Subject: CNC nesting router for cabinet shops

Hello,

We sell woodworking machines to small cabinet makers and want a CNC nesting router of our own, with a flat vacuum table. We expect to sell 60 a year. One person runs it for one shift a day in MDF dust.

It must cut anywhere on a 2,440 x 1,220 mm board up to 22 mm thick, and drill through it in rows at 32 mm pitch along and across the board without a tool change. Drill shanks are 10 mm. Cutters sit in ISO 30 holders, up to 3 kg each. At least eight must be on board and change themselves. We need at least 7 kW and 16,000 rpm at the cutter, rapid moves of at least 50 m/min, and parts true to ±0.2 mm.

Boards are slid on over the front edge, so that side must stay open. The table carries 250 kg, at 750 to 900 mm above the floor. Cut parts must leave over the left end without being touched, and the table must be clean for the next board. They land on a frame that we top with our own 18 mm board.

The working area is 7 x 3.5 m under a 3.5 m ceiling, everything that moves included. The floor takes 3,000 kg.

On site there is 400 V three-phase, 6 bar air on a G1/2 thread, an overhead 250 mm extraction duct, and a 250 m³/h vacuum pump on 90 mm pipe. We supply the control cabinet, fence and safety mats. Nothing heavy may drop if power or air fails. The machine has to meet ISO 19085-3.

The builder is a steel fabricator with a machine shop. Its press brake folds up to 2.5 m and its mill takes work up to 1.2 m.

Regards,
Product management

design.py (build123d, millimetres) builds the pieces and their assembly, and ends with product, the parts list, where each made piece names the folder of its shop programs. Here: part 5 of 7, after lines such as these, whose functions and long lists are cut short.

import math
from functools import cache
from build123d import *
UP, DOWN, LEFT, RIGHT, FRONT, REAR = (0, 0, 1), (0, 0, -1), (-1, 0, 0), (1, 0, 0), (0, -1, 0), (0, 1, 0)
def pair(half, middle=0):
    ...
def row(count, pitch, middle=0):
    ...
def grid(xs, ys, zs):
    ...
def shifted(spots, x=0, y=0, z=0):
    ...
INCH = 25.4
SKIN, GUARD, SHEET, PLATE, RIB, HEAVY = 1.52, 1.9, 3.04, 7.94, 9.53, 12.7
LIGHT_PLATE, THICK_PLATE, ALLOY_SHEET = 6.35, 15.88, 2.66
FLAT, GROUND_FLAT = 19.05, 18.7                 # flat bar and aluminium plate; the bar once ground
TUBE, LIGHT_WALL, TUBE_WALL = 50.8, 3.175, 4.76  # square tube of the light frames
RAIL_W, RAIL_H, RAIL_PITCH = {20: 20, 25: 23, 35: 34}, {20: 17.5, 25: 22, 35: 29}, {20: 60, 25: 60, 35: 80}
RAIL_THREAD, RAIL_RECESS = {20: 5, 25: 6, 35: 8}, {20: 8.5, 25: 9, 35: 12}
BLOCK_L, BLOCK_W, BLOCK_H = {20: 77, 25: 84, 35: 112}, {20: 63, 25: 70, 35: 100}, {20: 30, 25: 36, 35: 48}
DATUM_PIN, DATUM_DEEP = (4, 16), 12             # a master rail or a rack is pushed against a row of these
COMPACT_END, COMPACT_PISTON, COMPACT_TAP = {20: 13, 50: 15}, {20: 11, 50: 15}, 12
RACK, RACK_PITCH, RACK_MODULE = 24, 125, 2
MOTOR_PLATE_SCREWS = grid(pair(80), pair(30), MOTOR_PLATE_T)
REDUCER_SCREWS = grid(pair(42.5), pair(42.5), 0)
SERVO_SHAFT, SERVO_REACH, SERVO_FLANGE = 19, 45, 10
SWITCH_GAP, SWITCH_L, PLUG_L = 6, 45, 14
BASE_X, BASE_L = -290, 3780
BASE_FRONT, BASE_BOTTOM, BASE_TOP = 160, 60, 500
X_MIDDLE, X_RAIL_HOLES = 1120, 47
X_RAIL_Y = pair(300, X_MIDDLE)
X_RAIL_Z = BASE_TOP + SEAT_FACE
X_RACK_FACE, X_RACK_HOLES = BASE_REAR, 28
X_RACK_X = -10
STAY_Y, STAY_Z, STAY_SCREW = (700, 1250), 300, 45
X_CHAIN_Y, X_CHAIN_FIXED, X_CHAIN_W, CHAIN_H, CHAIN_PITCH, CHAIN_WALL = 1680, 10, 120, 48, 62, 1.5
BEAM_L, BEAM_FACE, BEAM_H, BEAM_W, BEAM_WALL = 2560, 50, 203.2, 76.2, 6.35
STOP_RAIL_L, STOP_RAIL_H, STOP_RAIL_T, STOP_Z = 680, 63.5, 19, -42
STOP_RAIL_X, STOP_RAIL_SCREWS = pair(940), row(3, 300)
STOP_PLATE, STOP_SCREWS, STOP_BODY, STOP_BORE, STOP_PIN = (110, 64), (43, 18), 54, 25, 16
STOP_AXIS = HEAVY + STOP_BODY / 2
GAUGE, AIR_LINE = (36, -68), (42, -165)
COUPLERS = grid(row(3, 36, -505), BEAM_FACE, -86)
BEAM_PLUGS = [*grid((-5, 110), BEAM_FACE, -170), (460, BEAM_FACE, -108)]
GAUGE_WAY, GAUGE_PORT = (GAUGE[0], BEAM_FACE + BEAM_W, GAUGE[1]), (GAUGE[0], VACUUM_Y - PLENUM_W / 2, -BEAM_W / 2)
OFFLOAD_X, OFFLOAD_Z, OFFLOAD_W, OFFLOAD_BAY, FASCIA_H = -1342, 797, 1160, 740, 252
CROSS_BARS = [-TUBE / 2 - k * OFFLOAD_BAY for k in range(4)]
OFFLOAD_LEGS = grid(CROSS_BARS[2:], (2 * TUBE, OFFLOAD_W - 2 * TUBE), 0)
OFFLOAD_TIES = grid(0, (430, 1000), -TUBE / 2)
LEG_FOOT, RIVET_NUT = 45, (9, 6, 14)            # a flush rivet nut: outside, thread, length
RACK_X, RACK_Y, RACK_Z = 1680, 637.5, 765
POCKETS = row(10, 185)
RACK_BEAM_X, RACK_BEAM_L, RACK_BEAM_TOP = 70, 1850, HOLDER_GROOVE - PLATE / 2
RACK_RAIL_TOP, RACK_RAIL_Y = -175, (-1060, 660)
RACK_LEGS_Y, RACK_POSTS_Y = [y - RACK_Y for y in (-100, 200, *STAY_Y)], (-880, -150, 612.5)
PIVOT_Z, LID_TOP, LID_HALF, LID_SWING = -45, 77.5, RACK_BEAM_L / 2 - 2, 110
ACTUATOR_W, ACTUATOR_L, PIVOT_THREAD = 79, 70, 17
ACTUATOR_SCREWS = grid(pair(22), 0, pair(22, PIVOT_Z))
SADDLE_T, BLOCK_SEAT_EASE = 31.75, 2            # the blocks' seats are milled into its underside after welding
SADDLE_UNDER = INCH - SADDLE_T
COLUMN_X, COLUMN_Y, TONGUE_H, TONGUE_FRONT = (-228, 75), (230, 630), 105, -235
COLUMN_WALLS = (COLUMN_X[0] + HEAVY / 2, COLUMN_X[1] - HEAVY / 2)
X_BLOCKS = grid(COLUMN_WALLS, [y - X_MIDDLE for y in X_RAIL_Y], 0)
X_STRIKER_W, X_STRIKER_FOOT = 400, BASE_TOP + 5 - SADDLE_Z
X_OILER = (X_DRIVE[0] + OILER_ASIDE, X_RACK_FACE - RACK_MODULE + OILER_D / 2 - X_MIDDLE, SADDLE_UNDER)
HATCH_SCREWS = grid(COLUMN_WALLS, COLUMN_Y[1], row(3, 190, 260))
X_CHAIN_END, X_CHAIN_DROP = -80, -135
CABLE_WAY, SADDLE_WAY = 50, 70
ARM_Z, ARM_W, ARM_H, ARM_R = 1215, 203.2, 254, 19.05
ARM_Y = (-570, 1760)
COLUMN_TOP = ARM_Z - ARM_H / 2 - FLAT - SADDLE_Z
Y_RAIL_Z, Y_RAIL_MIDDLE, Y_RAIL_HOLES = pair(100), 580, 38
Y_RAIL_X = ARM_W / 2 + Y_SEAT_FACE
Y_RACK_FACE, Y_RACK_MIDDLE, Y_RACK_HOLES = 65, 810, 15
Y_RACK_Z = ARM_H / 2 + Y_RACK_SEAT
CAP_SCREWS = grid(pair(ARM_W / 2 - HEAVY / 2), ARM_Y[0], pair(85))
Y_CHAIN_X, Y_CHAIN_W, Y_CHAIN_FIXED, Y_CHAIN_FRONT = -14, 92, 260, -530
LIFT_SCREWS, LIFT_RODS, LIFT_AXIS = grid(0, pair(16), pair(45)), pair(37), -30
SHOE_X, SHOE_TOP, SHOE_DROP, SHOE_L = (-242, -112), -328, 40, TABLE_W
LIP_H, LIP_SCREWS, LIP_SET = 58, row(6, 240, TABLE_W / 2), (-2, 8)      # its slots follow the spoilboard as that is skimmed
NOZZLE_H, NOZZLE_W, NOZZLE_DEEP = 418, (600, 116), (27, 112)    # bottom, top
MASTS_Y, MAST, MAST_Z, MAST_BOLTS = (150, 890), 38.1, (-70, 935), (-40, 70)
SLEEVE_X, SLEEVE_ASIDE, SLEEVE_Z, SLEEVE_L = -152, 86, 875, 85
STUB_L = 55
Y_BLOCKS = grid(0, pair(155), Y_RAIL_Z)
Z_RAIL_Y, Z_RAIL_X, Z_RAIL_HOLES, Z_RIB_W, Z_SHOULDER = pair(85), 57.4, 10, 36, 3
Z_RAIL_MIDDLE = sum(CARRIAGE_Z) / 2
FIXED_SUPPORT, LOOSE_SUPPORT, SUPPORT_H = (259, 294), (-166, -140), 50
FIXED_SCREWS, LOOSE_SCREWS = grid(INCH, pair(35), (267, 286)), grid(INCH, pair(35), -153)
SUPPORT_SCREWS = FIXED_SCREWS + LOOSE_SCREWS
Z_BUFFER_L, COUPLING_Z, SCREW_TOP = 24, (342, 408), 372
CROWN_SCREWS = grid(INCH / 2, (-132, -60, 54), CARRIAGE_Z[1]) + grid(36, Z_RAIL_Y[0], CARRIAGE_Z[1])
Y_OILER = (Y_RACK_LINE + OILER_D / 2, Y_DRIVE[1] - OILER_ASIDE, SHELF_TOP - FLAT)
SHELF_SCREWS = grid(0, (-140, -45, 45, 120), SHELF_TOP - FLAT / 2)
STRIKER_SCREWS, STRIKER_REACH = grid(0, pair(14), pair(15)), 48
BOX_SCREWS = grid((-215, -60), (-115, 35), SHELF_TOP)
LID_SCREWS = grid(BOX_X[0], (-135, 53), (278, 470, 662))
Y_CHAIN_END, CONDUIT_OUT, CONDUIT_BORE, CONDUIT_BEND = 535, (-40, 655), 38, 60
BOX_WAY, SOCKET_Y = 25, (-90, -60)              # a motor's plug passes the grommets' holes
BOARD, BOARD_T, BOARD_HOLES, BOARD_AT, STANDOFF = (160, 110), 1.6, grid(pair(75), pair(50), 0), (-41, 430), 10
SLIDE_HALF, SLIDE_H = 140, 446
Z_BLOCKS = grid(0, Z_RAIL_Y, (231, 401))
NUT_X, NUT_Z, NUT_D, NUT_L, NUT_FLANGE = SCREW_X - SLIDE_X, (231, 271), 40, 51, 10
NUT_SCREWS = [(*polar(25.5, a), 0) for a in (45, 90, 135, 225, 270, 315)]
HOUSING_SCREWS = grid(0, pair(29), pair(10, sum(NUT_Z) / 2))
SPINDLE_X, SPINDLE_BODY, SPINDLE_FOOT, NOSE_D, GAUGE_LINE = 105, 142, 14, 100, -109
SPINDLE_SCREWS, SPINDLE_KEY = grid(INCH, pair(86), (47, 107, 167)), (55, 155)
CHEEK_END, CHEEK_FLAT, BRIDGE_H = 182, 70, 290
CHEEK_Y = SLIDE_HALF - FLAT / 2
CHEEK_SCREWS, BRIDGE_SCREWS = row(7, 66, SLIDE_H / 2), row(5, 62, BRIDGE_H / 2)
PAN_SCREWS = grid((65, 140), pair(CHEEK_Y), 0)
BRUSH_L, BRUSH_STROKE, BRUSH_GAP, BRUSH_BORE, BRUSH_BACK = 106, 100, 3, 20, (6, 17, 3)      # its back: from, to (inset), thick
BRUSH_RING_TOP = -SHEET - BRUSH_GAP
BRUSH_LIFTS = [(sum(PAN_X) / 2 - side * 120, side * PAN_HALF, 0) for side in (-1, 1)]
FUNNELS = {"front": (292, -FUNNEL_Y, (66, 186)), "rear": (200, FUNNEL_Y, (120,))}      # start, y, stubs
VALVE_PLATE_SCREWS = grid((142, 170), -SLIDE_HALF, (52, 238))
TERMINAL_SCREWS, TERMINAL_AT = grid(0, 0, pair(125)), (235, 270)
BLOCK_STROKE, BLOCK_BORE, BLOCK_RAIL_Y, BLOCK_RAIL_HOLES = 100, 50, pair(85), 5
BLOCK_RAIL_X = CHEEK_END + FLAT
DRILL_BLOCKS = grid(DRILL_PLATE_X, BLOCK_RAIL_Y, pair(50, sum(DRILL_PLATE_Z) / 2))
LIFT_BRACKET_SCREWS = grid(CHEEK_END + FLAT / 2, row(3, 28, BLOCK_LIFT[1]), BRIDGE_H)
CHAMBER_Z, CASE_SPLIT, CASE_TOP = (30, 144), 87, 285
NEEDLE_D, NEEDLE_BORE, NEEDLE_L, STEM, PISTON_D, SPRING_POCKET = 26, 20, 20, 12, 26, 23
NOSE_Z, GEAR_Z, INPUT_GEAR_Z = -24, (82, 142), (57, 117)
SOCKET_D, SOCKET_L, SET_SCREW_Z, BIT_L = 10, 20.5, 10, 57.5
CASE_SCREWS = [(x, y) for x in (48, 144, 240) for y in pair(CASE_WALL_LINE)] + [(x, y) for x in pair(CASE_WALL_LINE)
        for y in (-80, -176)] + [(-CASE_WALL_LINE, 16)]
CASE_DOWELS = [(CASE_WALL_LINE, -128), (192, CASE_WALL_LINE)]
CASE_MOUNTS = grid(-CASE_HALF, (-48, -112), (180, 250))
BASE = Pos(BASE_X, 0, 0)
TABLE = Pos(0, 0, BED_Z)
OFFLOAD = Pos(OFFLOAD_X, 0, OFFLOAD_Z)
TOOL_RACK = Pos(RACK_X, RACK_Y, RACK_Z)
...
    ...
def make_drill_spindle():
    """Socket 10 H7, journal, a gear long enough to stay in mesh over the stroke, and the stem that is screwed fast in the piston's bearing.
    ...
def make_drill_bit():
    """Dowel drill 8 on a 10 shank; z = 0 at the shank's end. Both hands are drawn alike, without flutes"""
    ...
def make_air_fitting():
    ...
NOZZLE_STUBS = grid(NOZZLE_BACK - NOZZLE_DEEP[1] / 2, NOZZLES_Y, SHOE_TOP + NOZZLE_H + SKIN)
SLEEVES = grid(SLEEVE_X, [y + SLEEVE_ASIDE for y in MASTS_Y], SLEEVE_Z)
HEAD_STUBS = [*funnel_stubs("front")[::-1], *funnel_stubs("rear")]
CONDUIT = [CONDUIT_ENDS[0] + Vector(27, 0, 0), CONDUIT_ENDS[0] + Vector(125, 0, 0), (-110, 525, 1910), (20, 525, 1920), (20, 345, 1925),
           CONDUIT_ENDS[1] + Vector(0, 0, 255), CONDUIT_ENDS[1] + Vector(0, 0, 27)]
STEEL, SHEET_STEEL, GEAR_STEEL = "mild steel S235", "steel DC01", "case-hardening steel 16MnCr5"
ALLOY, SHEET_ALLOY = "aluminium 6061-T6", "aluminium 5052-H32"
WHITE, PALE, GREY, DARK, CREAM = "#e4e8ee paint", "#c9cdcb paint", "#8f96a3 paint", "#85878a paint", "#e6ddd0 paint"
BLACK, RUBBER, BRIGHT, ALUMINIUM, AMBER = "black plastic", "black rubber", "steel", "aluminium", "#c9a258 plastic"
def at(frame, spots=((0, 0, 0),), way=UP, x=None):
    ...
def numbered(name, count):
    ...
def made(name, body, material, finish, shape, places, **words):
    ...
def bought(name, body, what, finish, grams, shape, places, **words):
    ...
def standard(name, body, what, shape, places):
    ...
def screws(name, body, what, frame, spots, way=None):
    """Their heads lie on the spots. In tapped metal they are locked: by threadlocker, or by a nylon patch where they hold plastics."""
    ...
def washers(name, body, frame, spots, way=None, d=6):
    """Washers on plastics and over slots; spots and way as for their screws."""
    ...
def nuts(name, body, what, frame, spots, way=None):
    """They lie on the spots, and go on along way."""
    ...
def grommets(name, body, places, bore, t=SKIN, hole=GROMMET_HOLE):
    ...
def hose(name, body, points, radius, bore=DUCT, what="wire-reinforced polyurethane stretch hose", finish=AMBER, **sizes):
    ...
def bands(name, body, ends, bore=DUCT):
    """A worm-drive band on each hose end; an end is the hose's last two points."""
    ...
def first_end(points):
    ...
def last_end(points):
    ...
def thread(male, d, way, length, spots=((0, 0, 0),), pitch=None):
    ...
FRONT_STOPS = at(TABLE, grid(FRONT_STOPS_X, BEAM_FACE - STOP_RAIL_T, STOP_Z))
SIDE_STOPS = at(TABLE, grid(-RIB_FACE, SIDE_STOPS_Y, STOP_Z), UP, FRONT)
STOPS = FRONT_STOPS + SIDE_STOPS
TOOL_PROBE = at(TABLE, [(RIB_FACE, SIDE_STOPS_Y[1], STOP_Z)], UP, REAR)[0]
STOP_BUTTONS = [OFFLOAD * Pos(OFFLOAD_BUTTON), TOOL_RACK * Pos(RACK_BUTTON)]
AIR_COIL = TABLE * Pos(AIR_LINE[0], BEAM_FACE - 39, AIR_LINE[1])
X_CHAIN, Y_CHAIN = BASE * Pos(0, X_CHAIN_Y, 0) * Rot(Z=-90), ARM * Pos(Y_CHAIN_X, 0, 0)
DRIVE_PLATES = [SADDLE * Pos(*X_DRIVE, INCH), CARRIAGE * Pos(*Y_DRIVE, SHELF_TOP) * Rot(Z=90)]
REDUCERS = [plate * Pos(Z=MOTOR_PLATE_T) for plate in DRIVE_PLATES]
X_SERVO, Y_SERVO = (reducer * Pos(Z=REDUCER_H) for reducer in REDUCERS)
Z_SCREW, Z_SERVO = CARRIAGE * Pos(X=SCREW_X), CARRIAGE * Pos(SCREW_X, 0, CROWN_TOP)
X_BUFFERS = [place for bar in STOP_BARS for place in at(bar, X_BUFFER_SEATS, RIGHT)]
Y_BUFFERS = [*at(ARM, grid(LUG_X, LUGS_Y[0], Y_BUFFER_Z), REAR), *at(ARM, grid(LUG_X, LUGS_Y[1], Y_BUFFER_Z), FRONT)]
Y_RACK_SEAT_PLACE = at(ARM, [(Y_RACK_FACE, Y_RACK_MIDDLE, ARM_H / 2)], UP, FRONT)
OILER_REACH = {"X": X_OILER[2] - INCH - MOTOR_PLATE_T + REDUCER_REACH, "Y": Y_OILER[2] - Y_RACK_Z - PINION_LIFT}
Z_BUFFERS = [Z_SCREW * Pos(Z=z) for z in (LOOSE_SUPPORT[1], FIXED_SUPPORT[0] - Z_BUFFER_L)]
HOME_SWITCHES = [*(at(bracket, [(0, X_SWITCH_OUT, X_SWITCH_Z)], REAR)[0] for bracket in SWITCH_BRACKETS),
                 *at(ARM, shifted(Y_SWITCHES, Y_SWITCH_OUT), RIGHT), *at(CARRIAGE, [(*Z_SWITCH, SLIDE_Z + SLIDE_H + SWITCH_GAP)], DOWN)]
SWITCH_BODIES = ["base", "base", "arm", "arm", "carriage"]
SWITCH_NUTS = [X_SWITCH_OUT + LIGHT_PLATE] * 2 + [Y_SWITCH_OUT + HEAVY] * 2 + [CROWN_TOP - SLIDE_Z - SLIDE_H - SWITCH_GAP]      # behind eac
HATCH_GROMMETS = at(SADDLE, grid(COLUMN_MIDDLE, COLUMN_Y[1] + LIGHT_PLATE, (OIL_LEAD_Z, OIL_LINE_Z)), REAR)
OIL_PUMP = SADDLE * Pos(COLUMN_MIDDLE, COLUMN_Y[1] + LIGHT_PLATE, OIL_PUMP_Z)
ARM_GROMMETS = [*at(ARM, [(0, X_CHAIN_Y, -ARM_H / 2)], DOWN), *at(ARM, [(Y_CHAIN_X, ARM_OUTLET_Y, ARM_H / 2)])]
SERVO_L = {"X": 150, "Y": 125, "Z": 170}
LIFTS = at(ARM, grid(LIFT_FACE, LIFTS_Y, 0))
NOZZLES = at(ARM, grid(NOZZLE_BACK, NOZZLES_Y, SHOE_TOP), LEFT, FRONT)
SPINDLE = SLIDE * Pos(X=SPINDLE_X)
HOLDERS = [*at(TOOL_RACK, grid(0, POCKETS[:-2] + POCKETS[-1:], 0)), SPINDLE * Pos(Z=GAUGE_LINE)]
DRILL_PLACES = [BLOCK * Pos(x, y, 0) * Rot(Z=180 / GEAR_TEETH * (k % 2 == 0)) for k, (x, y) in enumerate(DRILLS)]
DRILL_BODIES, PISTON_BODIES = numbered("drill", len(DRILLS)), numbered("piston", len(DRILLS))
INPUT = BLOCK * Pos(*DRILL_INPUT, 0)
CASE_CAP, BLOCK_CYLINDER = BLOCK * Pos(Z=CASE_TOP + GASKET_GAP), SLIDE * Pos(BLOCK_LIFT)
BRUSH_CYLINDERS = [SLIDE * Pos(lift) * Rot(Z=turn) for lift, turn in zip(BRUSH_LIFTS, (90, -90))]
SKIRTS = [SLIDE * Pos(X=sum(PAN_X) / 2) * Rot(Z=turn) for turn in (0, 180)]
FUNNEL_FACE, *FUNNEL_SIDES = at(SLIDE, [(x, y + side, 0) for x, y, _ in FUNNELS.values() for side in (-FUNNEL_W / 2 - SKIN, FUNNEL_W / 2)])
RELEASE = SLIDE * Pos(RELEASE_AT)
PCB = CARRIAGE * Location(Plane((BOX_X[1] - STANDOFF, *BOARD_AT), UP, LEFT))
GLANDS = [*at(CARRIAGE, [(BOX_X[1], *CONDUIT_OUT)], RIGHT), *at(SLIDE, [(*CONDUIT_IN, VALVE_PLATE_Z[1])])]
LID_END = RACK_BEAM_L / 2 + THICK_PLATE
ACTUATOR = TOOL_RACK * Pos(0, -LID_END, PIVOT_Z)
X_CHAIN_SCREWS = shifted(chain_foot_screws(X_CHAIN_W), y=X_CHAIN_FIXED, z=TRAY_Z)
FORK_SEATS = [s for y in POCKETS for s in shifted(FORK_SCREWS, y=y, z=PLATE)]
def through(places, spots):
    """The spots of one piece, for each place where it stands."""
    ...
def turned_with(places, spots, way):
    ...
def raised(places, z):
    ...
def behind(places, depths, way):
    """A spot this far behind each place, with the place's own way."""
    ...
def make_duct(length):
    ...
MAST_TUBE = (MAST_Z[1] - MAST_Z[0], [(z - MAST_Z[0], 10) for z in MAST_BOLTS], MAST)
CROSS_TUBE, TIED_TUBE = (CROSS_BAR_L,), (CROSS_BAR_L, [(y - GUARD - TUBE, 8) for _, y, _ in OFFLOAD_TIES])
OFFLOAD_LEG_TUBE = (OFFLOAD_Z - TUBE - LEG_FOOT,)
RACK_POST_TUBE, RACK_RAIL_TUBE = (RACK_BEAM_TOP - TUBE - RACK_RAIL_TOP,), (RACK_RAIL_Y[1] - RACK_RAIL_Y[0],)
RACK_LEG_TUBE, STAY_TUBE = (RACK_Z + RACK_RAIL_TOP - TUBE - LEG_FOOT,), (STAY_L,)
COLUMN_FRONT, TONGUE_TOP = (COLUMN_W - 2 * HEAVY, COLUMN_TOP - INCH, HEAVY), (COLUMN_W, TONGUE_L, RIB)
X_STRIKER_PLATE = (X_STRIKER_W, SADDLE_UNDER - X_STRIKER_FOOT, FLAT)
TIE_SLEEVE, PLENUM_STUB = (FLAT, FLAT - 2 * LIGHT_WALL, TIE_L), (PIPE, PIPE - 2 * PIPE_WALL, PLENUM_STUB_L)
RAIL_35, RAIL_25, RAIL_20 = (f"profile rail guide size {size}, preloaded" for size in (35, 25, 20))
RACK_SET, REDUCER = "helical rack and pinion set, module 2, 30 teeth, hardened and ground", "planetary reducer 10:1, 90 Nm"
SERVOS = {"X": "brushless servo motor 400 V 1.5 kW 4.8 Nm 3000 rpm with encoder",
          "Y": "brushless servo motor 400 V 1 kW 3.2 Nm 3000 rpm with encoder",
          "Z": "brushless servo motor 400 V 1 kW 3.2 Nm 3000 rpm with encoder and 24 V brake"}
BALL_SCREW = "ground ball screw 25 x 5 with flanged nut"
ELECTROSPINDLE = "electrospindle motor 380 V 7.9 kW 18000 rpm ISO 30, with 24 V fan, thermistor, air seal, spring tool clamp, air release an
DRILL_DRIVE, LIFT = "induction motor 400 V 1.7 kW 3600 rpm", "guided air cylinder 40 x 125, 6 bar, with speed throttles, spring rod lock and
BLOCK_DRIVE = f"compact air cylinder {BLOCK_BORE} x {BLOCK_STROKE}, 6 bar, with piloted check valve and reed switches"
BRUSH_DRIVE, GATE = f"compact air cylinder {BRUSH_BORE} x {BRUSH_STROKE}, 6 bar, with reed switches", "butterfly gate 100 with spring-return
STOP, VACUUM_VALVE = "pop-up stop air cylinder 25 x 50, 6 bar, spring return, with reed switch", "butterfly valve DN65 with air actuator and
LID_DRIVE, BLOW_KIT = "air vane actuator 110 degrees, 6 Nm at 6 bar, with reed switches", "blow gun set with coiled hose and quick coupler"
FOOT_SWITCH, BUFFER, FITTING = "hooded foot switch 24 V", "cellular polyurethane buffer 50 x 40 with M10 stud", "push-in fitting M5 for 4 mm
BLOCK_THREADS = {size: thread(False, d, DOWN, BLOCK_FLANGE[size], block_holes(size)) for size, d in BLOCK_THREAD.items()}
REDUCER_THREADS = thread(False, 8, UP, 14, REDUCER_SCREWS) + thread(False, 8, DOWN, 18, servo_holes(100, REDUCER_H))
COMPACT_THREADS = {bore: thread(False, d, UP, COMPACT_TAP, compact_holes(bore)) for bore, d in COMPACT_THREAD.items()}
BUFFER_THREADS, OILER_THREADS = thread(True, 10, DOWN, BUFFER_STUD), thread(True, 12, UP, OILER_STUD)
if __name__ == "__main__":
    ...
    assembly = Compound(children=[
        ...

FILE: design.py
        *made("Stop rail", "base", "aluminium 6063-T6", ALUMINIUM, make_stop_rail(), at(TABLE, grid(STOP_RAIL_X, BEAM_FACE, STOP_Z))),  # Stop rail
        *screws("Stop rail screw", "base", "ISO4762 M6x20", TABLE, grid([x + dx for x in STOP_RAIL_X for dx in STOP_RAIL_SCREWS], BEAM_FACE - STOP_RAIL_T + 7, STOP_Z), REAR),  # Stop rail screw
        *bought("Slot nut", "base", "T-slot nut M6", "zinc steel", 12, make_slot_nut(), at(HERE, through(FRONT_STOPS, stop_screws(3))), threads=thread(False, 6, REAR, 6)),  # Slot nut
        *made("Stop plate", "base", ALLOY, ALUMINIUM, make_stop_plate(), STOPS),  # Stop plate
        *screws("Front stop screw", "base", "ISO4762 M6x25", HERE, through(FRONT_STOPS, stop_screws(-HEAVY)), REAR),  # Front stop screw
        *screws("Side stop screw", "base", "ISO4762 M6x20", HERE, through(SIDE_STOPS, stop_screws(-HEAVY)), RIGHT),  # Side stop screw
        *bought("Stop cylinder", "base", STOP, ALUMINIUM, 750, make_stop_cylinder(), STOPS),  # Stop cylinder
        *bought("Stop pin", numbered("stop", len(STOPS)), STOP, BRIGHT, 240, make_stop_pin(), [stop * Pos(Y=-STOP_AXIS) for stop in STOPS]),  # Stop pin
        *screws("Stop cylinder screw", "base", "ISO4762 M6x65", HERE, turned_with(STOPS, shifted(STOP_BODY_SCREWS, y=-HEAVY - STOP_BODY), REAR)),  # Stop cylinder screw
        *bought("Gauge", "base", "vacuum gauge 80 with switch", "#d8d8d4 paint", 260, make_gauge(), at(TABLE, [(GAUGE[0], BEAM_FACE, GAUGE[1])], FRONT, RIGHT), threads=thread(True, 12, DOWN, 10, pitch=1.5)),  # Gauge
        *grommets("Beam grommet", "base", at(TABLE, [GAUGE_WAY], REAR), 10, BEAM_WALL),  # Beam grommet
        *bought("Gauge fitting", "base", FITTING, "nickel", 5, make_air_fitting(), at(TABLE, [GAUGE_PORT], FRONT), threads=thread(True, 5, DOWN, 5)),  # Gauge fitting
        *bought("Coupler", "base", "air quick coupler", "nickel", 70, make_coupler(), at(TABLE, COUPLERS, FRONT), threads=thread(True, 12, DOWN, 9, pitch=1.5)),  # Coupler
        *bought("Beam plug", "base", "screw plug DIN 908 M12x1.5", "blackened steel", 12, make_screw_plug(), at(TABLE, BEAM_PLUGS, FRONT), threads=thread(True, 12, DOWN, 9, pitch=1.5)),  # Beam plug
        *bought("Gun coupler", "base", BLOW_KIT, "nickel", 70, make_coupler(), at(TABLE, [(AIR_LINE[0], BEAM_FACE, AIR_LINE[1])], FRONT), threads=thread(True, 12, DOWN, 9, pitch=1.5)),  # Gun coupler
        *bought("Air coil", "base", BLOW_KIT, "#1f86d6 plastic", 300, make_air_coil(), AIR_COIL, material="TPU"),  # Air coil
        *bought("Blow gun", "base", BLOW_KIT, "#c8ccd4 plastic", 130, make_blow_gun(), AIR_COIL * Pos(AIR_COIL_PATH[-1])),  # Blow gun
        *bought("Stop button", "base", "emergency stop button 24 V, two contacts, in its box", "#c0281e plastic", 220, make_stop_button(), STOP_BUTTONS),  # Stop button
        *screws("Button screw", "base", "ISO4762 M6x16", HERE, through(STOP_BUTTONS, stop_screws(-4)), REAR),  # Button screw
        *nuts("Button nut", "base", "ISO7040 M6", STOP_BUTTONS[0], stop_screws(GUARD), FRONT),  # Button nut
        *bought("Tool probe", "base", "tool-length probe 24 V on its bracket", BRIGHT, 800, make_tool_probe(), TOOL_PROBE),  # Tool probe
        *screws("End fitting screw", "base", "ISO4762 M6x12", HERE, through([TOOL_PROBE], stop_screws(-4)), LEFT),  # End fitting screw
        # Offload frame
        *made("Offload rail", "base", STEEL, PALE, make_offload_rail(), at(OFFLOAD, grid(0, OFFLOAD_RAIL_Y, 0))),  # Offload rail
        *made("Tied cross bar", "base", STEEL, CREAM, make_square_tube(*TIED_TUBE), at(OFFLOAD, [(CROSS_BARS[0], GUARD + TUBE, -TUBE / 2)], REAR, RIGHT)),  # Tied cross bar
        *made("Cross bar", "base", STEEL, CREAM, make_square_tube(*CROSS_TUBE), at(OFFLOAD, grid(CROSS_BARS[1:], GUARD + TUBE, -TUBE / 2), REAR, RIGHT)),  # Cross bar
        *made("Offload leg", "base", STEEL, PALE, make_square_tube(*OFFLOAD_LEG_TUBE), at(OFFLOAD, shifted(OFFLOAD_LEGS, z=LEG_FOOT - OFFLOAD_Z))),  # Offload leg
        *bought("Offload foot", "base", "levelling foot with plug for square tube", BLACK, 220, make_leg_foot(), at(OFFLOAD, shifted(OFFLOAD_LEGS, z=-OFFLOAD_Z))),  # Offload foot
        *made("Fascia", "base", SHEET_STEEL, WHITE, make_fascia(), OFFLOAD),  # Fascia
        *bought("Rivet nut", "base", "knurled blind rivet nut M6", "zinc steel", 4, make_sleeve(*RIVET_NUT), at(OFFLOAD, FASCIA_SCREWS, REAR), threads=thread(False, 6, UP, RIVET_NUT[2])),  # Rivet nut
        *screws("Fascia screw", "base", "ISO7380 M6x12", OFFLOAD, shifted(FASCIA_SCREWS, y=-GUARD), REAR),  # Fascia screw
        *made("Tie sleeve", "base", STEEL, PALE, make_sleeve(*TIE_SLEEVE), at(OFFLOAD, OFFLOAD_TIES, RIGHT)),  # Tie sleeve
        *screws("Tie screw", "base", "ISO4762 M8x90", OFFLOAD, shifted(OFFLOAD_TIES, -LIGHT_WALL), RIGHT),  # Tie screw
        # Tool rack
        *made("Rack beam", "base", STEEL, PALE, make_rack_beam(), TOOL_RACK),  # Rack beam
        *made("Rack end", "base", STEEL, PALE, make_rack_end(), TOOL_RACK * Pos(Y=LID_END - THICK_PLATE)),  # Rack end
        *made("Actuator plate", "base", STEEL, PALE, make_rack_end(True), TOOL_RACK * Pos(Y=-LID_END)),  # Actuator plate
        *made("Rack post", "base", STEEL, PALE, make_square_tube(*RACK_POST_TUBE), at(TOOL_RACK, grid(RACK_BEAM_X, RACK_POSTS_Y, RACK_RAIL_TOP))),  # Rack post
        *made("Rack rail", "base", STEEL, PALE, make_square_tube(*RACK_RAIL_TUBE), at(TOOL_RACK, [(RACK_BEAM_X, RACK_RAIL_Y[0], RACK_RAIL_TOP - TUBE / 2)], REAR, RIGHT)),  # Rack rail
        *made("Rack leg", "base", STEEL, PALE, make_square_tube(*RACK_LEG_TUBE), at(TOOL_RACK, grid(RACK_BEAM_X, RACK_LEGS_Y, LEG_FOOT - RACK_Z))),  # Rack leg
        *made("Rack brace", "base", STEEL, PALE, make_rack_brace(), TOOL_RACK * Pos(RACK_BEAM_X, RACK_LEGS_Y[0] + TUBE / 2, RACK_RAIL_TOP - TUBE)),  # Rack brace
        *made("Button plate", "base", STEEL, PALE, make_button_plate(), STOP_BUTTONS[1]),  # Button plate
        *bought("Rack foot", "base", "levelling foot with plug for square tube", BLACK, 220, make_leg_foot(), at(TOOL_RACK, grid(RACK_BEAM_X, RACK_LEGS_Y, -RACK_Z))),  # Rack foot
        *made("Stay", "base", STEEL, PALE, make_square_tube(*STAY_TUBE), at(BASE, grid(BASE_L / 2 + RIB, STAY_Y, STAY_Z), RIGHT, UP)),  # Stay
        *made("Stay plate", "base", STEEL, PALE, make_stay_plate(), at(BASE, grid(BASE_L / 2, STAY_Y, STAY_Z))),  # Stay plate
        *screws("Stay screw", "base", "ISO4762 M8x20", BASE, grid(BASE_L / 2 + RIB, [y + side for y in STAY_Y for side in pair(STAY_SCREW)], STAY_Z), LEFT),  # Stay screw
        *made("Fork", "base", "acetal (POM)", BLACK, make_fork(), at(TOOL_RACK, grid(0, POCKETS, RACK_BEAM_TOP))),  # Fork
        *washers("Fork washer", "base", TOOL_RACK, FORK_SEATS, DOWN),  # Fork washer
        *screws("Fork screw", "base", "ISO4762 M6x16", TOOL_RACK, shifted(FORK_SEATS, z=WASHER_T), DOWN),  # Fork screw
        *bought("Tool holder", ["base"] * 9 + ["spindle"], "ISO 30 tool holder with ER32 collet clamp", "blackened steel", 650, make_tool_holder(), HOLDERS),  # Tool holder
        *bought("Compression bit", ["base"] * 3 + ["spindle"], "carbide-tipped router bit 12", BRIGHT, 65, make_cutter(12, 35), HOLDERS[::3]),  # Compression bit
        *bought("Grooving bit", "base", "carbide-tipped router bit 20", BRIGHT, 110, make_cutter(20, 30), HOLDERS[1::3]),  # Grooving bit
        *bought("Surfacing bit", "base", "carbide-tipped router bit 50", BRIGHT, 240, make_cutter(50, 14, 90), HOLDERS[2::3]),  # Surfacing bit
        *made("Rack lid", "lid", SHEET_ALLOY, WHITE, make_rack_lid(), TOOL_RACK),  # Rack lid
        *made("Lid arm", "lid", SHEET_ALLOY, WHITE, make_lid_arm(), at(TOOL_RACK, grid(0, pair(LID_HALF - LIGHT_PLATE / 2), 0))),  # Lid arm
        *bought("Lid actuator", "base", LID_DRIVE, ALUMINIUM, 750, make_lid_actuator(), ACTUATOR),  # Lid actuator
        *bought("Actuator shaft", "lid", LID_DRIVE, BRIGHT, 130, make_actuator_shaft(), ACTUATOR),  # Actuator shaft
        *screws("Actuator screw", "base", "ISO4762 M6x80", TOOL_RACK, shifted(ACTUATOR_SCREWS, y=-LID_END - ACTUATOR_L), REAR),  # Actuator screw
        *bought("Pivot screw", "base", "DIN 561 dog-point screw M16x25", "zinc steel", 58, make_pivot_stud(), at(TOOL_RACK, [(0, LID_END, PIVOT_Z)], REAR), threads=thread(True, 16, DOWN, PIVOT_THREAD)),  # Pivot screw
        # X axis
        *standard("X datum pin", "base", "ISO2338 4x16", make_dowel(*DATUM_PIN), at(BASE, shifted(X_DATUM_PINS, 0, X_RAIL_Y[1], BASE_TOP - DATUM_DEEP))),  # X datum pin
        *bought("X rail", "base", RAIL_35, BRIGHT, 23600, make_rail(35, X_RAIL_HOLES), at(BASE, grid(0, X_RAIL_Y, X_RAIL_Z))),  # X rail
        *screws("X rail screw", "base", "ISO4762 M8x30", BASE, grid(X_RAIL_SCREWS, X_RAIL_Y, X_RAIL_Z + RAIL_H[35] - RAIL_RECESS[35]), DOWN),  # X rail screw
        *bought("X block", "arm", RAIL_35 + ", flanged block", BRIGHT, 1560, make_guide_block(35), at(SADDLE, shifted(X_BLOCKS, z=-BLOCK_H[35])), threads=BLOCK_THREADS[35]),  # X block
        *screws("X block screw", "arm", "ISO4762 M10x40", SADDLE, X_BLOCK_SCREWS, DOWN),  # X block screw
        *bought("X rack", "base", RACK_SET, BRIGHT, 14300, make_rack(X_RACK_HOLES), BASE * Pos(X_RACK_X, X_RACK_FACE, X_RAIL_Z)),  # X rack
        *screws("X rack screw", "base", "ISO4762 M6x30", BASE, shifted(X_RACK_SCREWS, z=RACK - 7), DOWN),  # X rack screw
        *bought("X buffer", "base", BUFFER, RUBBER, 75, make_buffer(), X_BUFFERS, material="rubber", threads=BUFFER_THREADS),  # X buffer
        *bought("Home switch", SWITCH_BODIES, "inductive switch M12, 24 V, 8 mm on all metals", "nickel", 30, make_home_switch(), HOME_SWITCHES, threads=thread(True, 12, DOWN, SWITCH_L, pitch=1)),  # Home switch
        *nuts("Switch nut", SWITCH_BODIES, "ISO4035 M12x1", HERE, behind(HOME_SWITCHES, SWITCH_NUTS, UP)),  # Switch nut
        *bought("X chain", "base", "cable chain 48 x 120 with end brackets", BLACK, 1500, make_cable_chain(X_CHAIN_W, X_CHAIN_RUN), X_CHAIN, material="PA6", flexible=True),  # X chain
        *screws("X chain foot screw", "base", "ISO4762 M6x16", X_CHAIN, shifted(X_CHAIN_SCREWS, z=SHEET + 5), DOWN),  # X chain foot screw
        *nuts("X chain nut", "base", "ISO7040 M6", X_CHAIN, X_CHAIN_SCREWS, UP),  # X chain nut
        *screws("X chain end screw", "arm", "ISO4762 M6x16", X_CHAIN, [(a, X_CHAIN_RUN[-1][0] - 5, X_CHAIN_HIGH + b) for a, b in chain_flange_screws(X_CHAIN_W)], REAR),  # X chain end screw
        # The X and Y drives
        *made("Motor plate", ["arm", "carriage"], ALLOY, ALUMINIUM, make_motor_plate(), DRIVE_PLATES),  # Motor plate
        *bought("Reducer", ["arm", "carriage"], REDUCER, ALUMINIUM, 3200, make_reducer(), REDUCERS, threads=REDUCER_THREADS),  # Reducer
        *bought("Reducer output", ["x pinion", "y pinion"], REDUCER, BRIGHT, 2200, make_reducer_output(), REDUCERS),  # Reducer output
        *bought("Reducer input", ["x rotor", "y rotor"], REDUCER, BRIGHT, 700, make_reducer_input(), REDUCERS),  # Reducer input
        *bought("Pinion", ["x pinion", "y pinion"], RACK_SET, BRIGHT, 620, make_pinion(), REDUCERS),  # Pinion
        *bought("X rack oiler", "arm", "felt pinion, module 2, on a short M12 stem with oil inlet", DARK, 70, make_rack_oiler(OILER_REACH["X"]), SADDLE * Pos(X_OILER), threads=OILER_THREADS),  # X rack oiler
        *bought("Y rack oiler", "carriage", "felt pinion, module 2, on a long M12 stem with oil inlet", DARK, 90, make_rack_oiler(OILER_REACH["Y"]), CARRIAGE * Pos(Y_OILER), threads=OILER_THREADS),  # Y rack oiler
        *bought("X servo", "arm", SERVOS["X"], BLACK, 4300, make_servo(100, SERVO_L["X"]), X_SERVO),  # X servo
        *bought("X rotor", "x rotor", SERVOS["X"], BRIGHT, 1500, make_servo_rotor(100, SERVO_L["X"]), X_SERVO),  # X rotor
        *bought("Y servo", "carriage", SERVOS["Y"], BLACK, 3400, make_servo(100, SERVO_L["Y"]), Y_SERVO),  # Y servo
        *bought("Y rotor", "y rotor", SERVOS["Y"], BRIGHT, 1200, make_servo_rotor(100, SERVO_L["Y"]), Y_SERVO),  # Y rotor
        *screws("X reducer screw", "arm", "ISO4762 M8x20", DRIVE_PLATES[0], shifted(REDUCER_SCREWS, z=8.4), UP),  # X reducer screw
        *screws("Y reducer screw", "carriage", "ISO4762 M8x20", DRIVE_PLATES[1], shifted(REDUCER_SCREWS, z=8.4), UP),  # Y reducer screw
        *screws("X servo screw", "arm", "ISO4762 M8x25", X_SERVO, servo_holes(100, SERVO_FLANGE), DOWN),  # X servo screw
        *screws("Y servo screw", "carriage", "ISO4762 M8x25", Y_SERVO, servo_holes(100, SERVO_FLANGE), DOWN),  # Y servo screw
        *washers("X drive washer", "arm", DRIVE_PLATES[0], MOTOR_PLATE_SCREWS, DOWN, 10),  # X drive washer
        *washers("Y drive washer", "carriage", DRIVE_PLATES[1], MOTOR_PLATE_SCREWS, DOWN, 10),  # Y drive washer
        *screws("X drive screw", "arm", "ISO4762 M10x30", DRIVE_PLATES[0], shifted(MOTOR_PLATE_SCREWS, z=WASHERS[10][2]), DOWN),  # X drive screw
        *screws("Y drive screw", "carriage", "ISO4762 M10x35", DRIVE_PLATES[1], shifted(MOTOR_PLATE_SCREWS, z=WASHERS[10][2]), DOWN),  # Y drive screw
        # Saddle, column and arm
        *made("Saddle", "arm", STEEL, PALE, make_saddle(), SADDLE),  # Saddle
        *made("Column side", "arm", STEEL, PALE, make_column_side(), at(SADDLE, grid(COLUMN_WALLS, 0, INCH))),  # Column side
        *made("Column front", "arm", STEEL, PALE, make_plate(*COLUMN_FRONT), at(SADDLE, [(COLUMN_MIDDLE, COLUMN_Y[0], (COLUMN_TOP + INCH) / 2)], REAR, RIGHT)),  # Column front
        *made("Tongue top", "arm", STEEL, PALE, make_plate(*TONGUE_TOP), SADDLE * Pos(COLUMN_MIDDLE, COLUMN_Y[0] - TONGUE_L / 2, TONGUE_H)),  # Tongue top
        *made("Column top", "arm", STEEL, PALE, make_column_top(), SADDLE * Pos(Z=COLUMN_TOP)),  # Column top
        *made("Chain drop", "arm", STEEL, PALE, make_chain_drop(), SADDLE * Pos(X_CHAIN_END, SADDLE_CABLE_WAY[1], 0)),  # Chain drop
        *made("Saddle striker", "arm", STEEL, PALE, make_plate(*X_STRIKER_PLATE), at(SADDLE, grid(X_STRIKERS, 0, (X_STRIKER_FOOT + SADDLE_UNDER) / 2), RIGHT, REAR)),  # Saddle striker
        *made("Hatch", "arm", STEEL, PALE, make_hatch(), SADDLE),  # Hatch
        *screws("Hatch screw", "arm", "ISO4762 M6x16", SADDLE, shifted(HATCH_SCREWS, y=LIGHT_PLATE), FRONT),  # Hatch screw
        *grommets("Hatch grommet", "arm", HATCH_GROMMETS, 10, LIGHT_PLATE),  # Hatch grommet
        *grommets("Saddle grommet", "arm", at(SADDLE, [SADDLE_CABLE_WAY], DOWN), SADDLE_WAY - 4, SADDLE_T, SADDLE_WAY),  # Saddle grommet
        *bought("Oil pump", "arm", "timed oil pump 24 V 30 W with tank and metering tees", "#d9d2b0 plastic", 2400, make_oil_pump(), OIL_PUMP),  # Oil pump
        *screws("Oil pump screw", "arm", "ISO4762 M6x12", OIL_PUMP, grid(pair(60), 4, 0), FRONT),  # Oil pump screw
        *made("Arm", "arm", STEEL, WHITE, make_arm(), ARM),  # Arm
        *grommets("Arm grommet", "arm", ARM_GROMMETS, CABLE_WAY - 4, HEAVY, CABLE_WAY),  # Arm grommet
        *made("Arm cap", "arm", SHEET_STEEL, WHITE, make_arm_cap(), at(ARM, grid(0, (ARM_Y[0], ARM_Y[1] + SHEET), 0))),  # Arm cap
        *screws("Arm cap screw", "arm", "ISO7380 M6x16", ARM, [(s, REAR) for s in shifted(CAP_SCREWS, y=-SHEET)] + [(s, FRONT) for s in shifted(CAP_SCREWS, y=ARM_Y[1] - ARM_Y[0] + SHEET)]),  # Arm cap screw
        *made("Y rail seat", "arm", STEEL, WHITE, make_y_seat(), at(ARM, Y_SEATS, RIGHT, REAR)),  # Y rail seat
        *made("Y rack seat", "arm", STEEL, WHITE, make_y_rack_seat(), Y_RACK_SEAT_PLACE),  # Y rack seat
        *made("Buffer lug", "arm", STEEL, WHITE, make_buffer_lug(), at(ARM, grid(0, (LUGS_Y[0] - FLAT, LUGS_Y[1]), 0))),  # Buffer lug
        # Y axis
        *standard("Y datum pin", "arm", "ISO2338 4x16", make_dowel(*DATUM_PIN), at(HERE, through(at(ARM, Y_SEATS, RIGHT, REAR), shifted(Y_DATUM_PINS, z=-DATUM_DEEP)), RIGHT)),  # Y datum pin
        *standard("Rack datum pin", "arm", "ISO2338 4x16", make_dowel(*DATUM_PIN), at(HERE, through(Y_RACK_SEAT_PLACE, shifted(Y_RACK_PINS, z=-DATUM_DEEP)))),  # Rack datum pin
        *bought("Y rail", "arm", RAIL_25, BRIGHT, 7250, make_rail(25, Y_RAIL_HOLES), at(ARM, grid(Y_RAIL_X, Y_RAIL_MIDDLE, Y_RAIL_Z), RIGHT, REAR)),  # Y rail
        *screws("Y rail screw", "arm", "ISO4762 M6x25", ARM, grid(Y_RAIL_X + RAIL_H[25] - RAIL_RECESS[25], row(Y_RAIL_HOLES, RAIL_PITCH[25], Y_RAIL_MIDDLE), Y_RAIL_Z), LEFT),  # Y rail screw
        *bought("Y block", "carriage", RAIL_25 + ", flanged block", BRIGHT, 590, make_guide_block(25), at(CARRIAGE, shifted(Y_BLOCKS, -BLOCK_H[25]), RIGHT, REAR), threads=BLOCK_THREADS[25]),  # Y block
        *screws("Y block screw", "carriage", "ISO4762 M8x30", CARRIAGE, shifted(Y_BLOCK_SCREWS, -8.4), LEFT),  # Y block screw
        *bought("Y rack", "arm", RACK_SET, BRIGHT, 7700, make_rack(Y_RACK_HOLES), at(ARM, [(Y_RACK_FACE, Y_RACK_MIDDLE, Y_RACK_Z)], UP, FRONT)),  # Y rack
        *screws("Y rack screw", "arm", "ISO4762 M6x30", ARM, grid(Y_RACK_FACE - RACK + 9, row(Y_RACK_HOLES, RACK_PITCH, Y_RACK_MIDDLE), Y_RACK_Z + RACK - 7), DOWN),  # Y rack screw

        *bought("Y buffer", "arm", BUFFER, RUBBER, 75, make_buffer(), Y_BUFFERS, material="rubber", threads=BUFFER_THREADS),  # Y buffer
        *bought("Y chain", "arm", "cable chain 48 x 92 with end brackets", BLACK, 1100, make_cable_chain(Y_CHAIN_W, Y_CHAIN_RUN), Y_CHAIN, material="PA6", flexible=True),  # Y chain
        *screws("Y chain foot screw", "arm", "ISO4762 M6x16", ARM, shifted(Y_CHAIN_SCREWS, z=5), DOWN),  # Y chain foot screw
        *screws("Y chain end screw", "carriage", "ISO4762 M6x16", CARRIAGE, shifted(BOX_FLANGE_SCREWS, y=-5), REAR),  # Y chain end screw
        *nuts("Y chain nut", "carriage", "ISO7040 M6", CARRIAGE, shifted(BOX_FLANGE_SCREWS, y=SKIN), FRONT),  # Y chain nut
        # Sweeper
        *made("Lift pad", "arm", STEEL, WHITE, make_lift_pad(), LIFTS),  # Lift pad
        *bought("Lift cylinder", "arm", LIFT, ALUMINIUM, 3100, make_lift_cylinder(), LIFTS),  # Lift cylinder
        *bought("Lift rods", "sweeper", LIFT, BRIGHT, 1900, make_lift_rods(), LIFTS),  # Lift rods
        *screws("Lift screw", "arm", "ISO4762 M8x60", HERE, through(LIFTS, shifted(LIFT_SCREWS, 2 * LIFT_AXIS + 16)), RIGHT),  # Lift screw
        *made("Sweeper shoe", "sweeper", SHEET_STEEL, WHITE, make_sweeper_shoe(), ARM),  # Sweeper shoe
        *screws("Shoe screw", "sweeper", "ISO4762 M6x30", ARM, SHOE_SCREWS, DOWN),  # Shoe screw
        *nuts("Shoe nut", "sweeper", "ISO7040 M6", ARM, shifted(SHOE_SCREWS, z=-YOKE_T - SHEET), UP),  # Shoe nut
        *made("Sweeper lip", "sweeper", "HDPE", "#dfe6df plastic", make_sweeper_lip(), ARM * Pos(X=LIP_X)),  # Sweeper lip
        *washers("Lip washer", "sweeper", ARM, grid(LIP_X + LIP_T, LIP_SCREWS, LIP_Z), LEFT),  # Lip washer
        *screws("Lip screw", "sweeper", "ISO7380 M6x25", ARM, grid(SHOE_X[0], LIP_SCREWS, LIP_Z), RIGHT),  # Lip screw
        *nuts("Lip nut", "sweeper", "ISO7040 M6", ARM, grid(LIP_X + LIP_T + WASHER_T, LIP_SCREWS, LIP_Z), LEFT),  # Lip nut
        *made("Nozzle back", "sweeper", SHEET_STEEL, WHITE, make_nozzle_back(), NOZZLES),  # Nozzle back
        *made("Nozzle front", "sweeper", SHEET_STEEL, WHITE, make_nozzle_front(), [place * Rot(X=NOZZLE_LEAN) for place in raised(NOZZLES, NOZZLE_DEEP[0])]),  # Nozzle front
        *made("Nozzle top", "sweeper", SHEET_STEEL, WHITE, make_nozzle_top(), at(ARM, shifted(NOZZLE_STUBS, z=-SKIN))),  # Nozzle top
        *made("Duct stub", ["sweeper"] * 2 + ["slide"] * 3, STEEL, GREY, make_duct(STUB_L), at(ARM, NOZZLE_STUBS) + at(SLIDE, HEAD_STUBS)),  # Duct stub
        *made("Mast", "arm", STEEL, PALE, make_square_tube(*MAST_TUBE), at(ARM, grid(-(ARM_W + MAST) / 2, MASTS_Y, MAST_Z[0]))),  # Mast
        *screws("Mast screw", "arm", "ISO4762 M10x16", ARM, shifted(MAST_SCREWS, -LIGHT_WALL), RIGHT),  # Mast screw
        *made("Sleeve lug", "arm", STEEL, PALE, make_sleeve_lug(), at(ARM, shifted(SLEEVES, -ARM_W / 2 - SLEEVE_X))),  # Sleeve lug
        *made("Duct sleeve", "arm", STEEL, GREY, make_duct(SLEEVE_L), at(ARM, SLEEVES, RIGHT)),  # Duct sleeve
        # Carriage
        *made("Carriage", "carriage", ALLOY, ALUMINIUM, make_carriage(), CARRIAGE),  # Carriage
        *made("Striker", "carriage", STEEL, "blackened steel", make_striker(), CARRIAGE),  # Striker
        *screws("Striker screw", "carriage", "ISO4762 M8x30", CARRIAGE, shifted(STRIKER_SCREWS, INCH - 8.4), LEFT),  # Striker screw
        *made("Shelf", "carriage", ALLOY, ALUMINIUM, make_shelf(), CARRIAGE),  # Shelf
        *screws("Shelf screw", "carriage", "ISO4762 M8x35", CARRIAGE, shifted(SHELF_SCREWS, INCH - 8.4), LEFT),  # Shelf screw
        *made("Crown", "carriage", ALLOY, ALUMINIUM, make_crown(), CARRIAGE),  # Crown
        *screws("Crown screw", "carriage", "ISO4762 M8x30", CARRIAGE, shifted(CROWN_SCREWS, z=FLAT - 8.4), DOWN),  # Crown screw
        *made("Box front", "carriage", SHEET_STEEL, DARK, make_box_front(), CARRIAGE),  # Box front
        *made("Box back", "carriage", SHEET_STEEL, DARK, make_box_back(), CARRIAGE),  # Box back
        *made("Box side", "carriage", SHEET_STEEL, DARK, make_box_side(), CARRIAGE),  # Box side
        *screws("Box screw", "carriage", "ISO4762 M6x16", CARRIAGE, shifted(BOX_SCREWS, z=SKIN), DOWN),  # Box screw
        *made("Box lid", "carriage", SHEET_STEEL, DARK, make_box_lid(), CARRIAGE),  # Box lid
        *screws("Box lid screw", "carriage", "TAPPING 4.2x9.5", CARRIAGE, shifted(LID_SCREWS, -SKIN), RIGHT),  # Box lid screw
        *grommets("Box grommet", "carriage", at(CARRIAGE, BOX_GLANDS, REAR), 10, hole=BOX_WAY),  # Box grommet
        *grommets("Blanking plug", "carriage", at(CARRIAGE, [BOX_LOCK], FRONT), 0),  # Blanking plug
        *bought("Chain socket", "carriage", "keyed plug and socket 400 V 35 A with earth, signal, air and oil inserts, on its hanger", DARK, 260, make_chain_socket(), CARRIAGE, threads=thread(False, 5, DOWN, 6, shifted(SOCKET_SCREWS, z=-SKIN))),  # Chain socket
        *screws("Socket screw", "carriage", "ISO7380 M5x10", CARRIAGE, SOCKET_SCREWS, DOWN),  # Socket screw
        *standard("Standoff", "carriage", f"STANDOFF M3x{STANDOFF}", make_sleeve(4.2, 3, STANDOFF), at(CARRIAGE, BOARD_SCREWS_AT, LEFT)),  # Standoff
        *made("Valve board", "carriage", "FR4", "green", make_board(), PCB),  # Valve board
        *screws("Board screw", "carriage", "ISO4762 M3x8", PCB, shifted(BOARD_HOLES, z=BOARD_T), DOWN),  # Board screw
        *bought("Conduit gland", ["carriage", "slide"], "conduit fitting M40", "#77797c plastic", 55, make_conduit_gland(), GLANDS, threads=thread(True, 40, DOWN, 12, pitch=1.5)),  # Conduit gland
        *bought("Gland nut", ["carriage", "slide"], "locknut M40x1.5", "#77797c plastic", 8, make_gland_nut(), [GLANDS[0] * Pos(Z=-SKIN - 6), GLANDS[1] * Pos(Z=-SHEET - 6)], threads=thread(False, 40, UP, 6, pitch=1.5)),  # Gland nut
        *hose("Conduit", "carriage", CONDUIT, CONDUIT_BEND, CONDUIT_BORE, "corrugated conduit", "#77797c plastic", rib=1.6, pitch=14),  # Conduit
        *bands("Conduit clamp", ["carriage", "slide"], [first_end(CONDUIT), last_end(CONDUIT)], CONDUIT_BORE),  # Conduit clamp
        # Z axis
        *bought("Z rail", "carriage", RAIL_25, BRIGHT, 1860, make_rail(25, Z_RAIL_HOLES), at(CARRIAGE, grid(Z_RAIL_X, Z_RAIL_Y, Z_RAIL_MIDDLE), RIGHT, UP)),  # Z rail
        *screws("Z rail screw", "carriage", "ISO4762 M6x25", CARRIAGE, shifted(Z_RAIL_SCREWS, RAIL_H[25] - RAIL_RECESS[25]), LEFT),  # Z rail screw
        *bought("Z block", "slide", RAIL_25 + ", flanged block", BRIGHT, 590, make_guide_block(25), at(SLIDE, shifted(Z_BLOCKS, -BLOCK_H[25]), RIGHT, UP), threads=BLOCK_THREADS[25]),  # Z block
        *screws("Z block screw", "slide", "ISO4762 M8x30", SLIDE, shifted(Z_BLOCK_SCREWS, -8.4), LEFT),  # Z block screw
        *bought("Fixed support", "carriage", "screw support BK20 with paired angular-contact bearings", "blackened steel", 1200, make_screw_support(FIXED_SUPPORT, FIXED_SCREWS), CARRIAGE * Pos(X=INCH)),  # Fixed support
        *bought("Loose support", "carriage", "screw support BF20 with ball bearing", "blackened steel", 800, make_screw_support(LOOSE_SUPPORT, LOOSE_SCREWS), CARRIAGE * Pos(X=INCH)),  # Loose support
        *screws("Support screw", "carriage", "ISO4762 M8x65", CARRIAGE, shifted(SUPPORT_SCREWS, SUPPORT_H), LEFT),  # Support screw
        *bought("Ball screw", "z screw", BALL_SCREW, BRIGHT, 1850, make_ball_screw(), Z_SCREW, threads=thread(True, 20, UP, 16, [(0, 0, LOCKNUT_Z)], 1)),  # Ball screw
        *bought("Ball nut", "slide", BALL_SCREW, BRIGHT, 380, make_ball_nut(), SLIDE * Pos(NUT_X, 0, NUT_Z[1])),  # Ball nut
        *screws("Nut screw", "slide", "ISO4762 M6x20", SLIDE, shifted(NUT_SCREWS, NUT_X, 0, NUT_Z[1] + NUT_FLANGE), DOWN),  # Nut screw
        *bought("Locknut", "z screw", "bearing locknut M20x1", "blackened steel", 35, make_locknut(), Z_SCREW * Pos(Z=LOCKNUT_Z), threads=thread(False, 20, UP, 11, pitch=1)),  # Locknut
        *bought("Z buffer", "carriage", "rubber buffer ring 38 x 27 x 24", RUBBER, 16, make_sleeve(38, 27, Z_BUFFER_L), Z_BUFFERS, material="rubber"),  # Z buffer
        *bought("Coupling", "z screw", "servo coupling 17 x 19 with clamp hubs", ALUMINIUM, 160, make_coupling(), Z_SCREW),  # Coupling
        *bought("Z servo", "carriage", SERVOS["Z"], BLACK, 3300, make_servo(80, SERVO_L["Z"]), Z_SERVO),  # Z servo
        *bought("Z rotor", "z screw", SERVOS["Z"], BRIGHT, 1100, make_servo_rotor(80, SERVO_L["Z"]), Z_SERVO),  # Z rotor
        *screws("Z servo screw", "carriage", "ISO4762 M5x20", Z_SERVO, servo_holes(80, SERVO_FLANGE), DOWN),  # Z servo screw
        # Slide and spindle
        *made("Slide", "slide", ALLOY, ALUMINIUM, make_slide(), SLIDE),  # Slide
        *made("Nut housing", "slide", ALLOY, ALUMINIUM, make_nut_housing(), SLIDE),  # Nut housing
        *screws("Housing screw", "slide", "ISO4762 M8x30", SLIDE, shifted(HOUSING_SCREWS, INCH - 8.4), LEFT),  # Housing screw
        *made("Cheek", "slide", ALLOY, ALUMINIUM, make_cheek(), at(SLIDE, grid(0, pair(CHEEK_Y), 0))),  # Cheek
        *screws("Cheek screw", "slide", "ISO4762 M8x35", SLIDE, grid(8.4, pair(CHEEK_Y), CHEEK_SCREWS), RIGHT),  # Cheek screw
        *made("Bridge", "slide", ALLOY, ALUMINIUM, make_bridge(), SLIDE),  # Bridge
        *screws("Bridge screw", "slide", "ISO4762 M8x35", SLIDE, grid(BLOCK_RAIL_X, pair(CHEEK_Y), BRIDGE_SCREWS), LEFT),  # Bridge screw
        *bought("Spindle", "slide", ELECTROSPINDLE, ALUMINIUM, 19000, make_spindle(), SPINDLE),  # Spindle
        *bought("Spindle shaft", "spindle", ELECTROSPINDLE, BRIGHT, 7000, make_spindle_shaft(), SPINDLE),  # Spindle shaft
        *screws("Spindle screw", "slide", "ISO4762 M8x35", SLIDE, shifted(SPINDLE_SCREWS, SPINDLE_FOOT), LEFT),  # Spindle screw
        *made("Dust pan", "slide", SHEET_STEEL, DARK, make_dust_pan(), SLIDE),  # Dust pan
        *screws("Pan screw", "slide", "ISO4762 M6x16", SLIDE, shifted(PAN_SCREWS, z=-SHEET), UP),  # Pan screw
        *made("Skirt", "slide", SHEET_STEEL, DARK, make_skirt(), SKIRTS),  # Skirt
        *bought("Brush cylinder", "slide", BRUSH_DRIVE, ALUMINIUM, 330, make_compact_cylinder(BRUSH_BORE, BRUSH_STROKE), BRUSH_CYLINDERS, threads=COMPACT_THREADS[BRUSH_BORE]),  # Brush cylinder
        *bought("Brush rod", "brush", BRUSH_DRIVE, BRIGHT, 90, make_compact_rod(BRUSH_BORE, BRUSH_STROKE, -BRUSH_RING_TOP), BRUSH_CYLINDERS, threads=thread(False, 6, UP, COMPACT_TAP, [(0, 0, BRUSH_RING_TOP)])),  # Brush rod
        *screws("Brush cylinder screw", "slide", "ISO7380 M5x12", SLIDE, BRUSH_LIFT_SCREWS, UP),  # Brush cylinder screw
        *made("Brush ring", "brush", SHEET_STEEL, DARK, make_brush_ring(), SLIDE),  # Brush ring
        *screws("Brush rod screw", "brush", "ISO7380 M6x12", SLIDE, shifted(BRUSH_LIFTS, z=BRUSH_TOP), UP),  # Brush rod screw
        *bought("Brush", "brush", f"nylon strip brush {BRUSH_L}", BLACK, 300, make_brush(), SLIDE, material="PA6", flexible=True),  # Brush
        *screws("Brush screw", "brush", "ISO4762 M3x6", SLIDE, shifted(BRUSH_SCREWS, z=-BRUSH_BACK[2]), UP),  # Brush screw
        *made("Front funnel", "slide", SHEET_STEEL, DARK, make_funnel("front"), SLIDE * Pos(*FUNNELS["front"][:2], 0)),  # Front funnel
        *made("Rear funnel", "slide", SHEET_STEEL, DARK, make_funnel("rear"), SLIDE * Pos(*FUNNELS["rear"][:2], 0)),  # Rear funnel
        *made("Funnel side", "slide", SHEET_STEEL, DARK, make_funnel_side(), FUNNEL_SIDES),  # Funnel side
        *made("Funnel face", "slide", SHEET_STEEL, DARK, make_funnel_side(True), FUNNEL_FACE),  # Funnel face
        *made("Funnel cover", "slide", SHEET_STEEL, WHITE, make_funnel_cover(), FUNNEL_FACE),  # Funnel cover
        *screws("Funnel cover screw", "slide", "TAPPING 4.2x9.5", FUNNEL_FACE, shifted(FUNNEL_COVER_SCREWS, y=-SKIN), REAR),  # Funnel cover screw
        *made("Valve plate", "slide", SHEET_STEEL, PALE, make_valve_plate(), SLIDE),  # Valve plate
        *screws("Valve plate screw", "slide", "ISO4762 M6x16", SLIDE, shifted(VALVE_PLATE_SCREWS, y=-SHEET), REAR),  # Valve plate screw
        *bought("Valve terminal", "slide", "valve terminal, 15 solenoid valves 24 V 1 W and a 0.6 bar regulator", DARK, 1700, make_valve_terminal(), SLIDE * Pos(TERMINAL_AT[0], -SLIDE_HALF - SHEET, TERMINAL_AT[1])),  # Valve terminal
        *bought("Release valve", "slide", "3/2 solenoid valve 24 V 2 W, normally closed", DARK, 110, make_release_valve(), RELEASE),  # Release valve
        *screws("Terminal screw", "slide", "ISO4762 M5x30", SLIDE, shifted(TERMINAL_HOLES, y=-20), REAR),  # Terminal screw
        *nuts("Terminal nut", "slide", "ISO7040 M5", SLIDE, shifted(TERMINAL_HOLES, y=SHEET), FRONT),  # Terminal nut
        # Drilling block
        *bought("Block rail", "slide", RAIL_20, BRIGHT, 620, make_rail(20, BLOCK_RAIL_HOLES), at(SLIDE, grid(BLOCK_RAIL_X, BLOCK_RAIL_Y, BRIDGE_H / 2), RIGHT, UP)),  # Block rail
        *screws("Block rail screw", "slide", "ISO4762 M5x25", SLIDE, shifted(BLOCK_RAIL_SCREWS, RAIL_H[20] - RAIL_RECESS[20]), LEFT),  # Block rail screw
        *bought("Drill guide", "block", RAIL_20 + ", flanged block", BRIGHT, 400, make_guide_block(20), at(SLIDE, shifted(DRILL_BLOCKS, -BLOCK_H[20]), RIGHT, UP), threads=BLOCK_THREADS[20]),  # Drill guide
        *made("Drill plate", "block", ALLOY, ALUMINIUM, make_drill_plate(), SLIDE),  # Drill plate
        *screws("Drill guide screw", "block", "ISO4762 M6x20", SLIDE, shifted(DRILL_BLOCK_SCREWS, -7), LEFT),  # Drill guide screw
        *made("Lift bracket", "slide", ALLOY, ALUMINIUM, make_lift_bracket(), SLIDE),  # Lift bracket
        *screws("Lift bracket screw", "slide", "ISO4762 M8x35", SLIDE, shifted(LIFT_BRACKET_SCREWS, z=FLAT), DOWN),  # Lift bracket screw
        *bought("Block cylinder", "slide", BLOCK_DRIVE, ALUMINIUM, 950, make_compact_cylinder(BLOCK_BORE, BLOCK_STROKE), BLOCK_CYLINDER, threads=COMPACT_THREADS[BLOCK_BORE]),  # Block cylinder
        *bought("Block rod", "block", BLOCK_DRIVE, BRIGHT, 310, make_compact_rod(BLOCK_BORE, BLOCK_STROKE, BLOCK_ROD_REACH, BLOCK_ROD_STUD), BLOCK_CYLINDER, threads=thread(True, 10, DOWN, BLOCK_ROD_STUD, [(0, 0, -BLOCK_ROD_REACH)])),  # Block rod
        *screws("Block cylinder screw", "slide", "ISO4762 M8x20", SLIDE, shifted(BLOCK_LIFT_SCREWS, z=8.4), UP),  # Block cylinder screw
        *made("Lower case", "block", ALLOY, ALUMINIUM, make_lower_case(), BLOCK),  # Lower case
        *made("Upper case", "block", ALLOY, ALUMINIUM, make_upper_case(), BLOCK),  # Upper case
        *standard("Case dowel", "block", "ISO2338 6x20", make_dowel(6, 20), at(BLOCK, at_height(CASE_DOWELS, CASE_SPLIT - 10))),  # Case dowel
        *standard("Cap dowel", "block", "ISO2338 6x20", make_dowel(6, 20), at(BLOCK, at_height(CASE_DOWELS, CASE_TOP - 10))),  # Cap dowel
        *screws("Case screw", "block", "ISO4762 M6x100", BLOCK, at_height(CASE_SCREWS, 0), UP),  # Case screw
        *screws("Mount screw", "block", "ISO4762 M10x30", BLOCK, shifted(CASE_MOUNTS, -FLAT), RIGHT),  # Mount screw
        *bought("Needle bearing", "block", "drawn-cup needle bearing HK2020, sealed on both sides", BRIGHT, 24, make_sleeve(NEEDLE_D, NEEDLE_BORE, NEEDLE_L), [*DRILL_PLACES, INPUT]),  # Needle bearing
        *made("Drill spindle", DRILL_BODIES, GEAR_STEEL, BRIGHT, make_drill_spindle(), DRILL_PLACES),  # Drill spindle
        *bought("Right-hand bit", DRILL_BODIES[::2], "carbide-tipped dowel drill 8 x 57.5, right hand", "black paint", 26, make_drill_bit(), raised(DRILL_PLACES[::2], NOSE_Z + SOCKET_L)),  # Right-hand bit
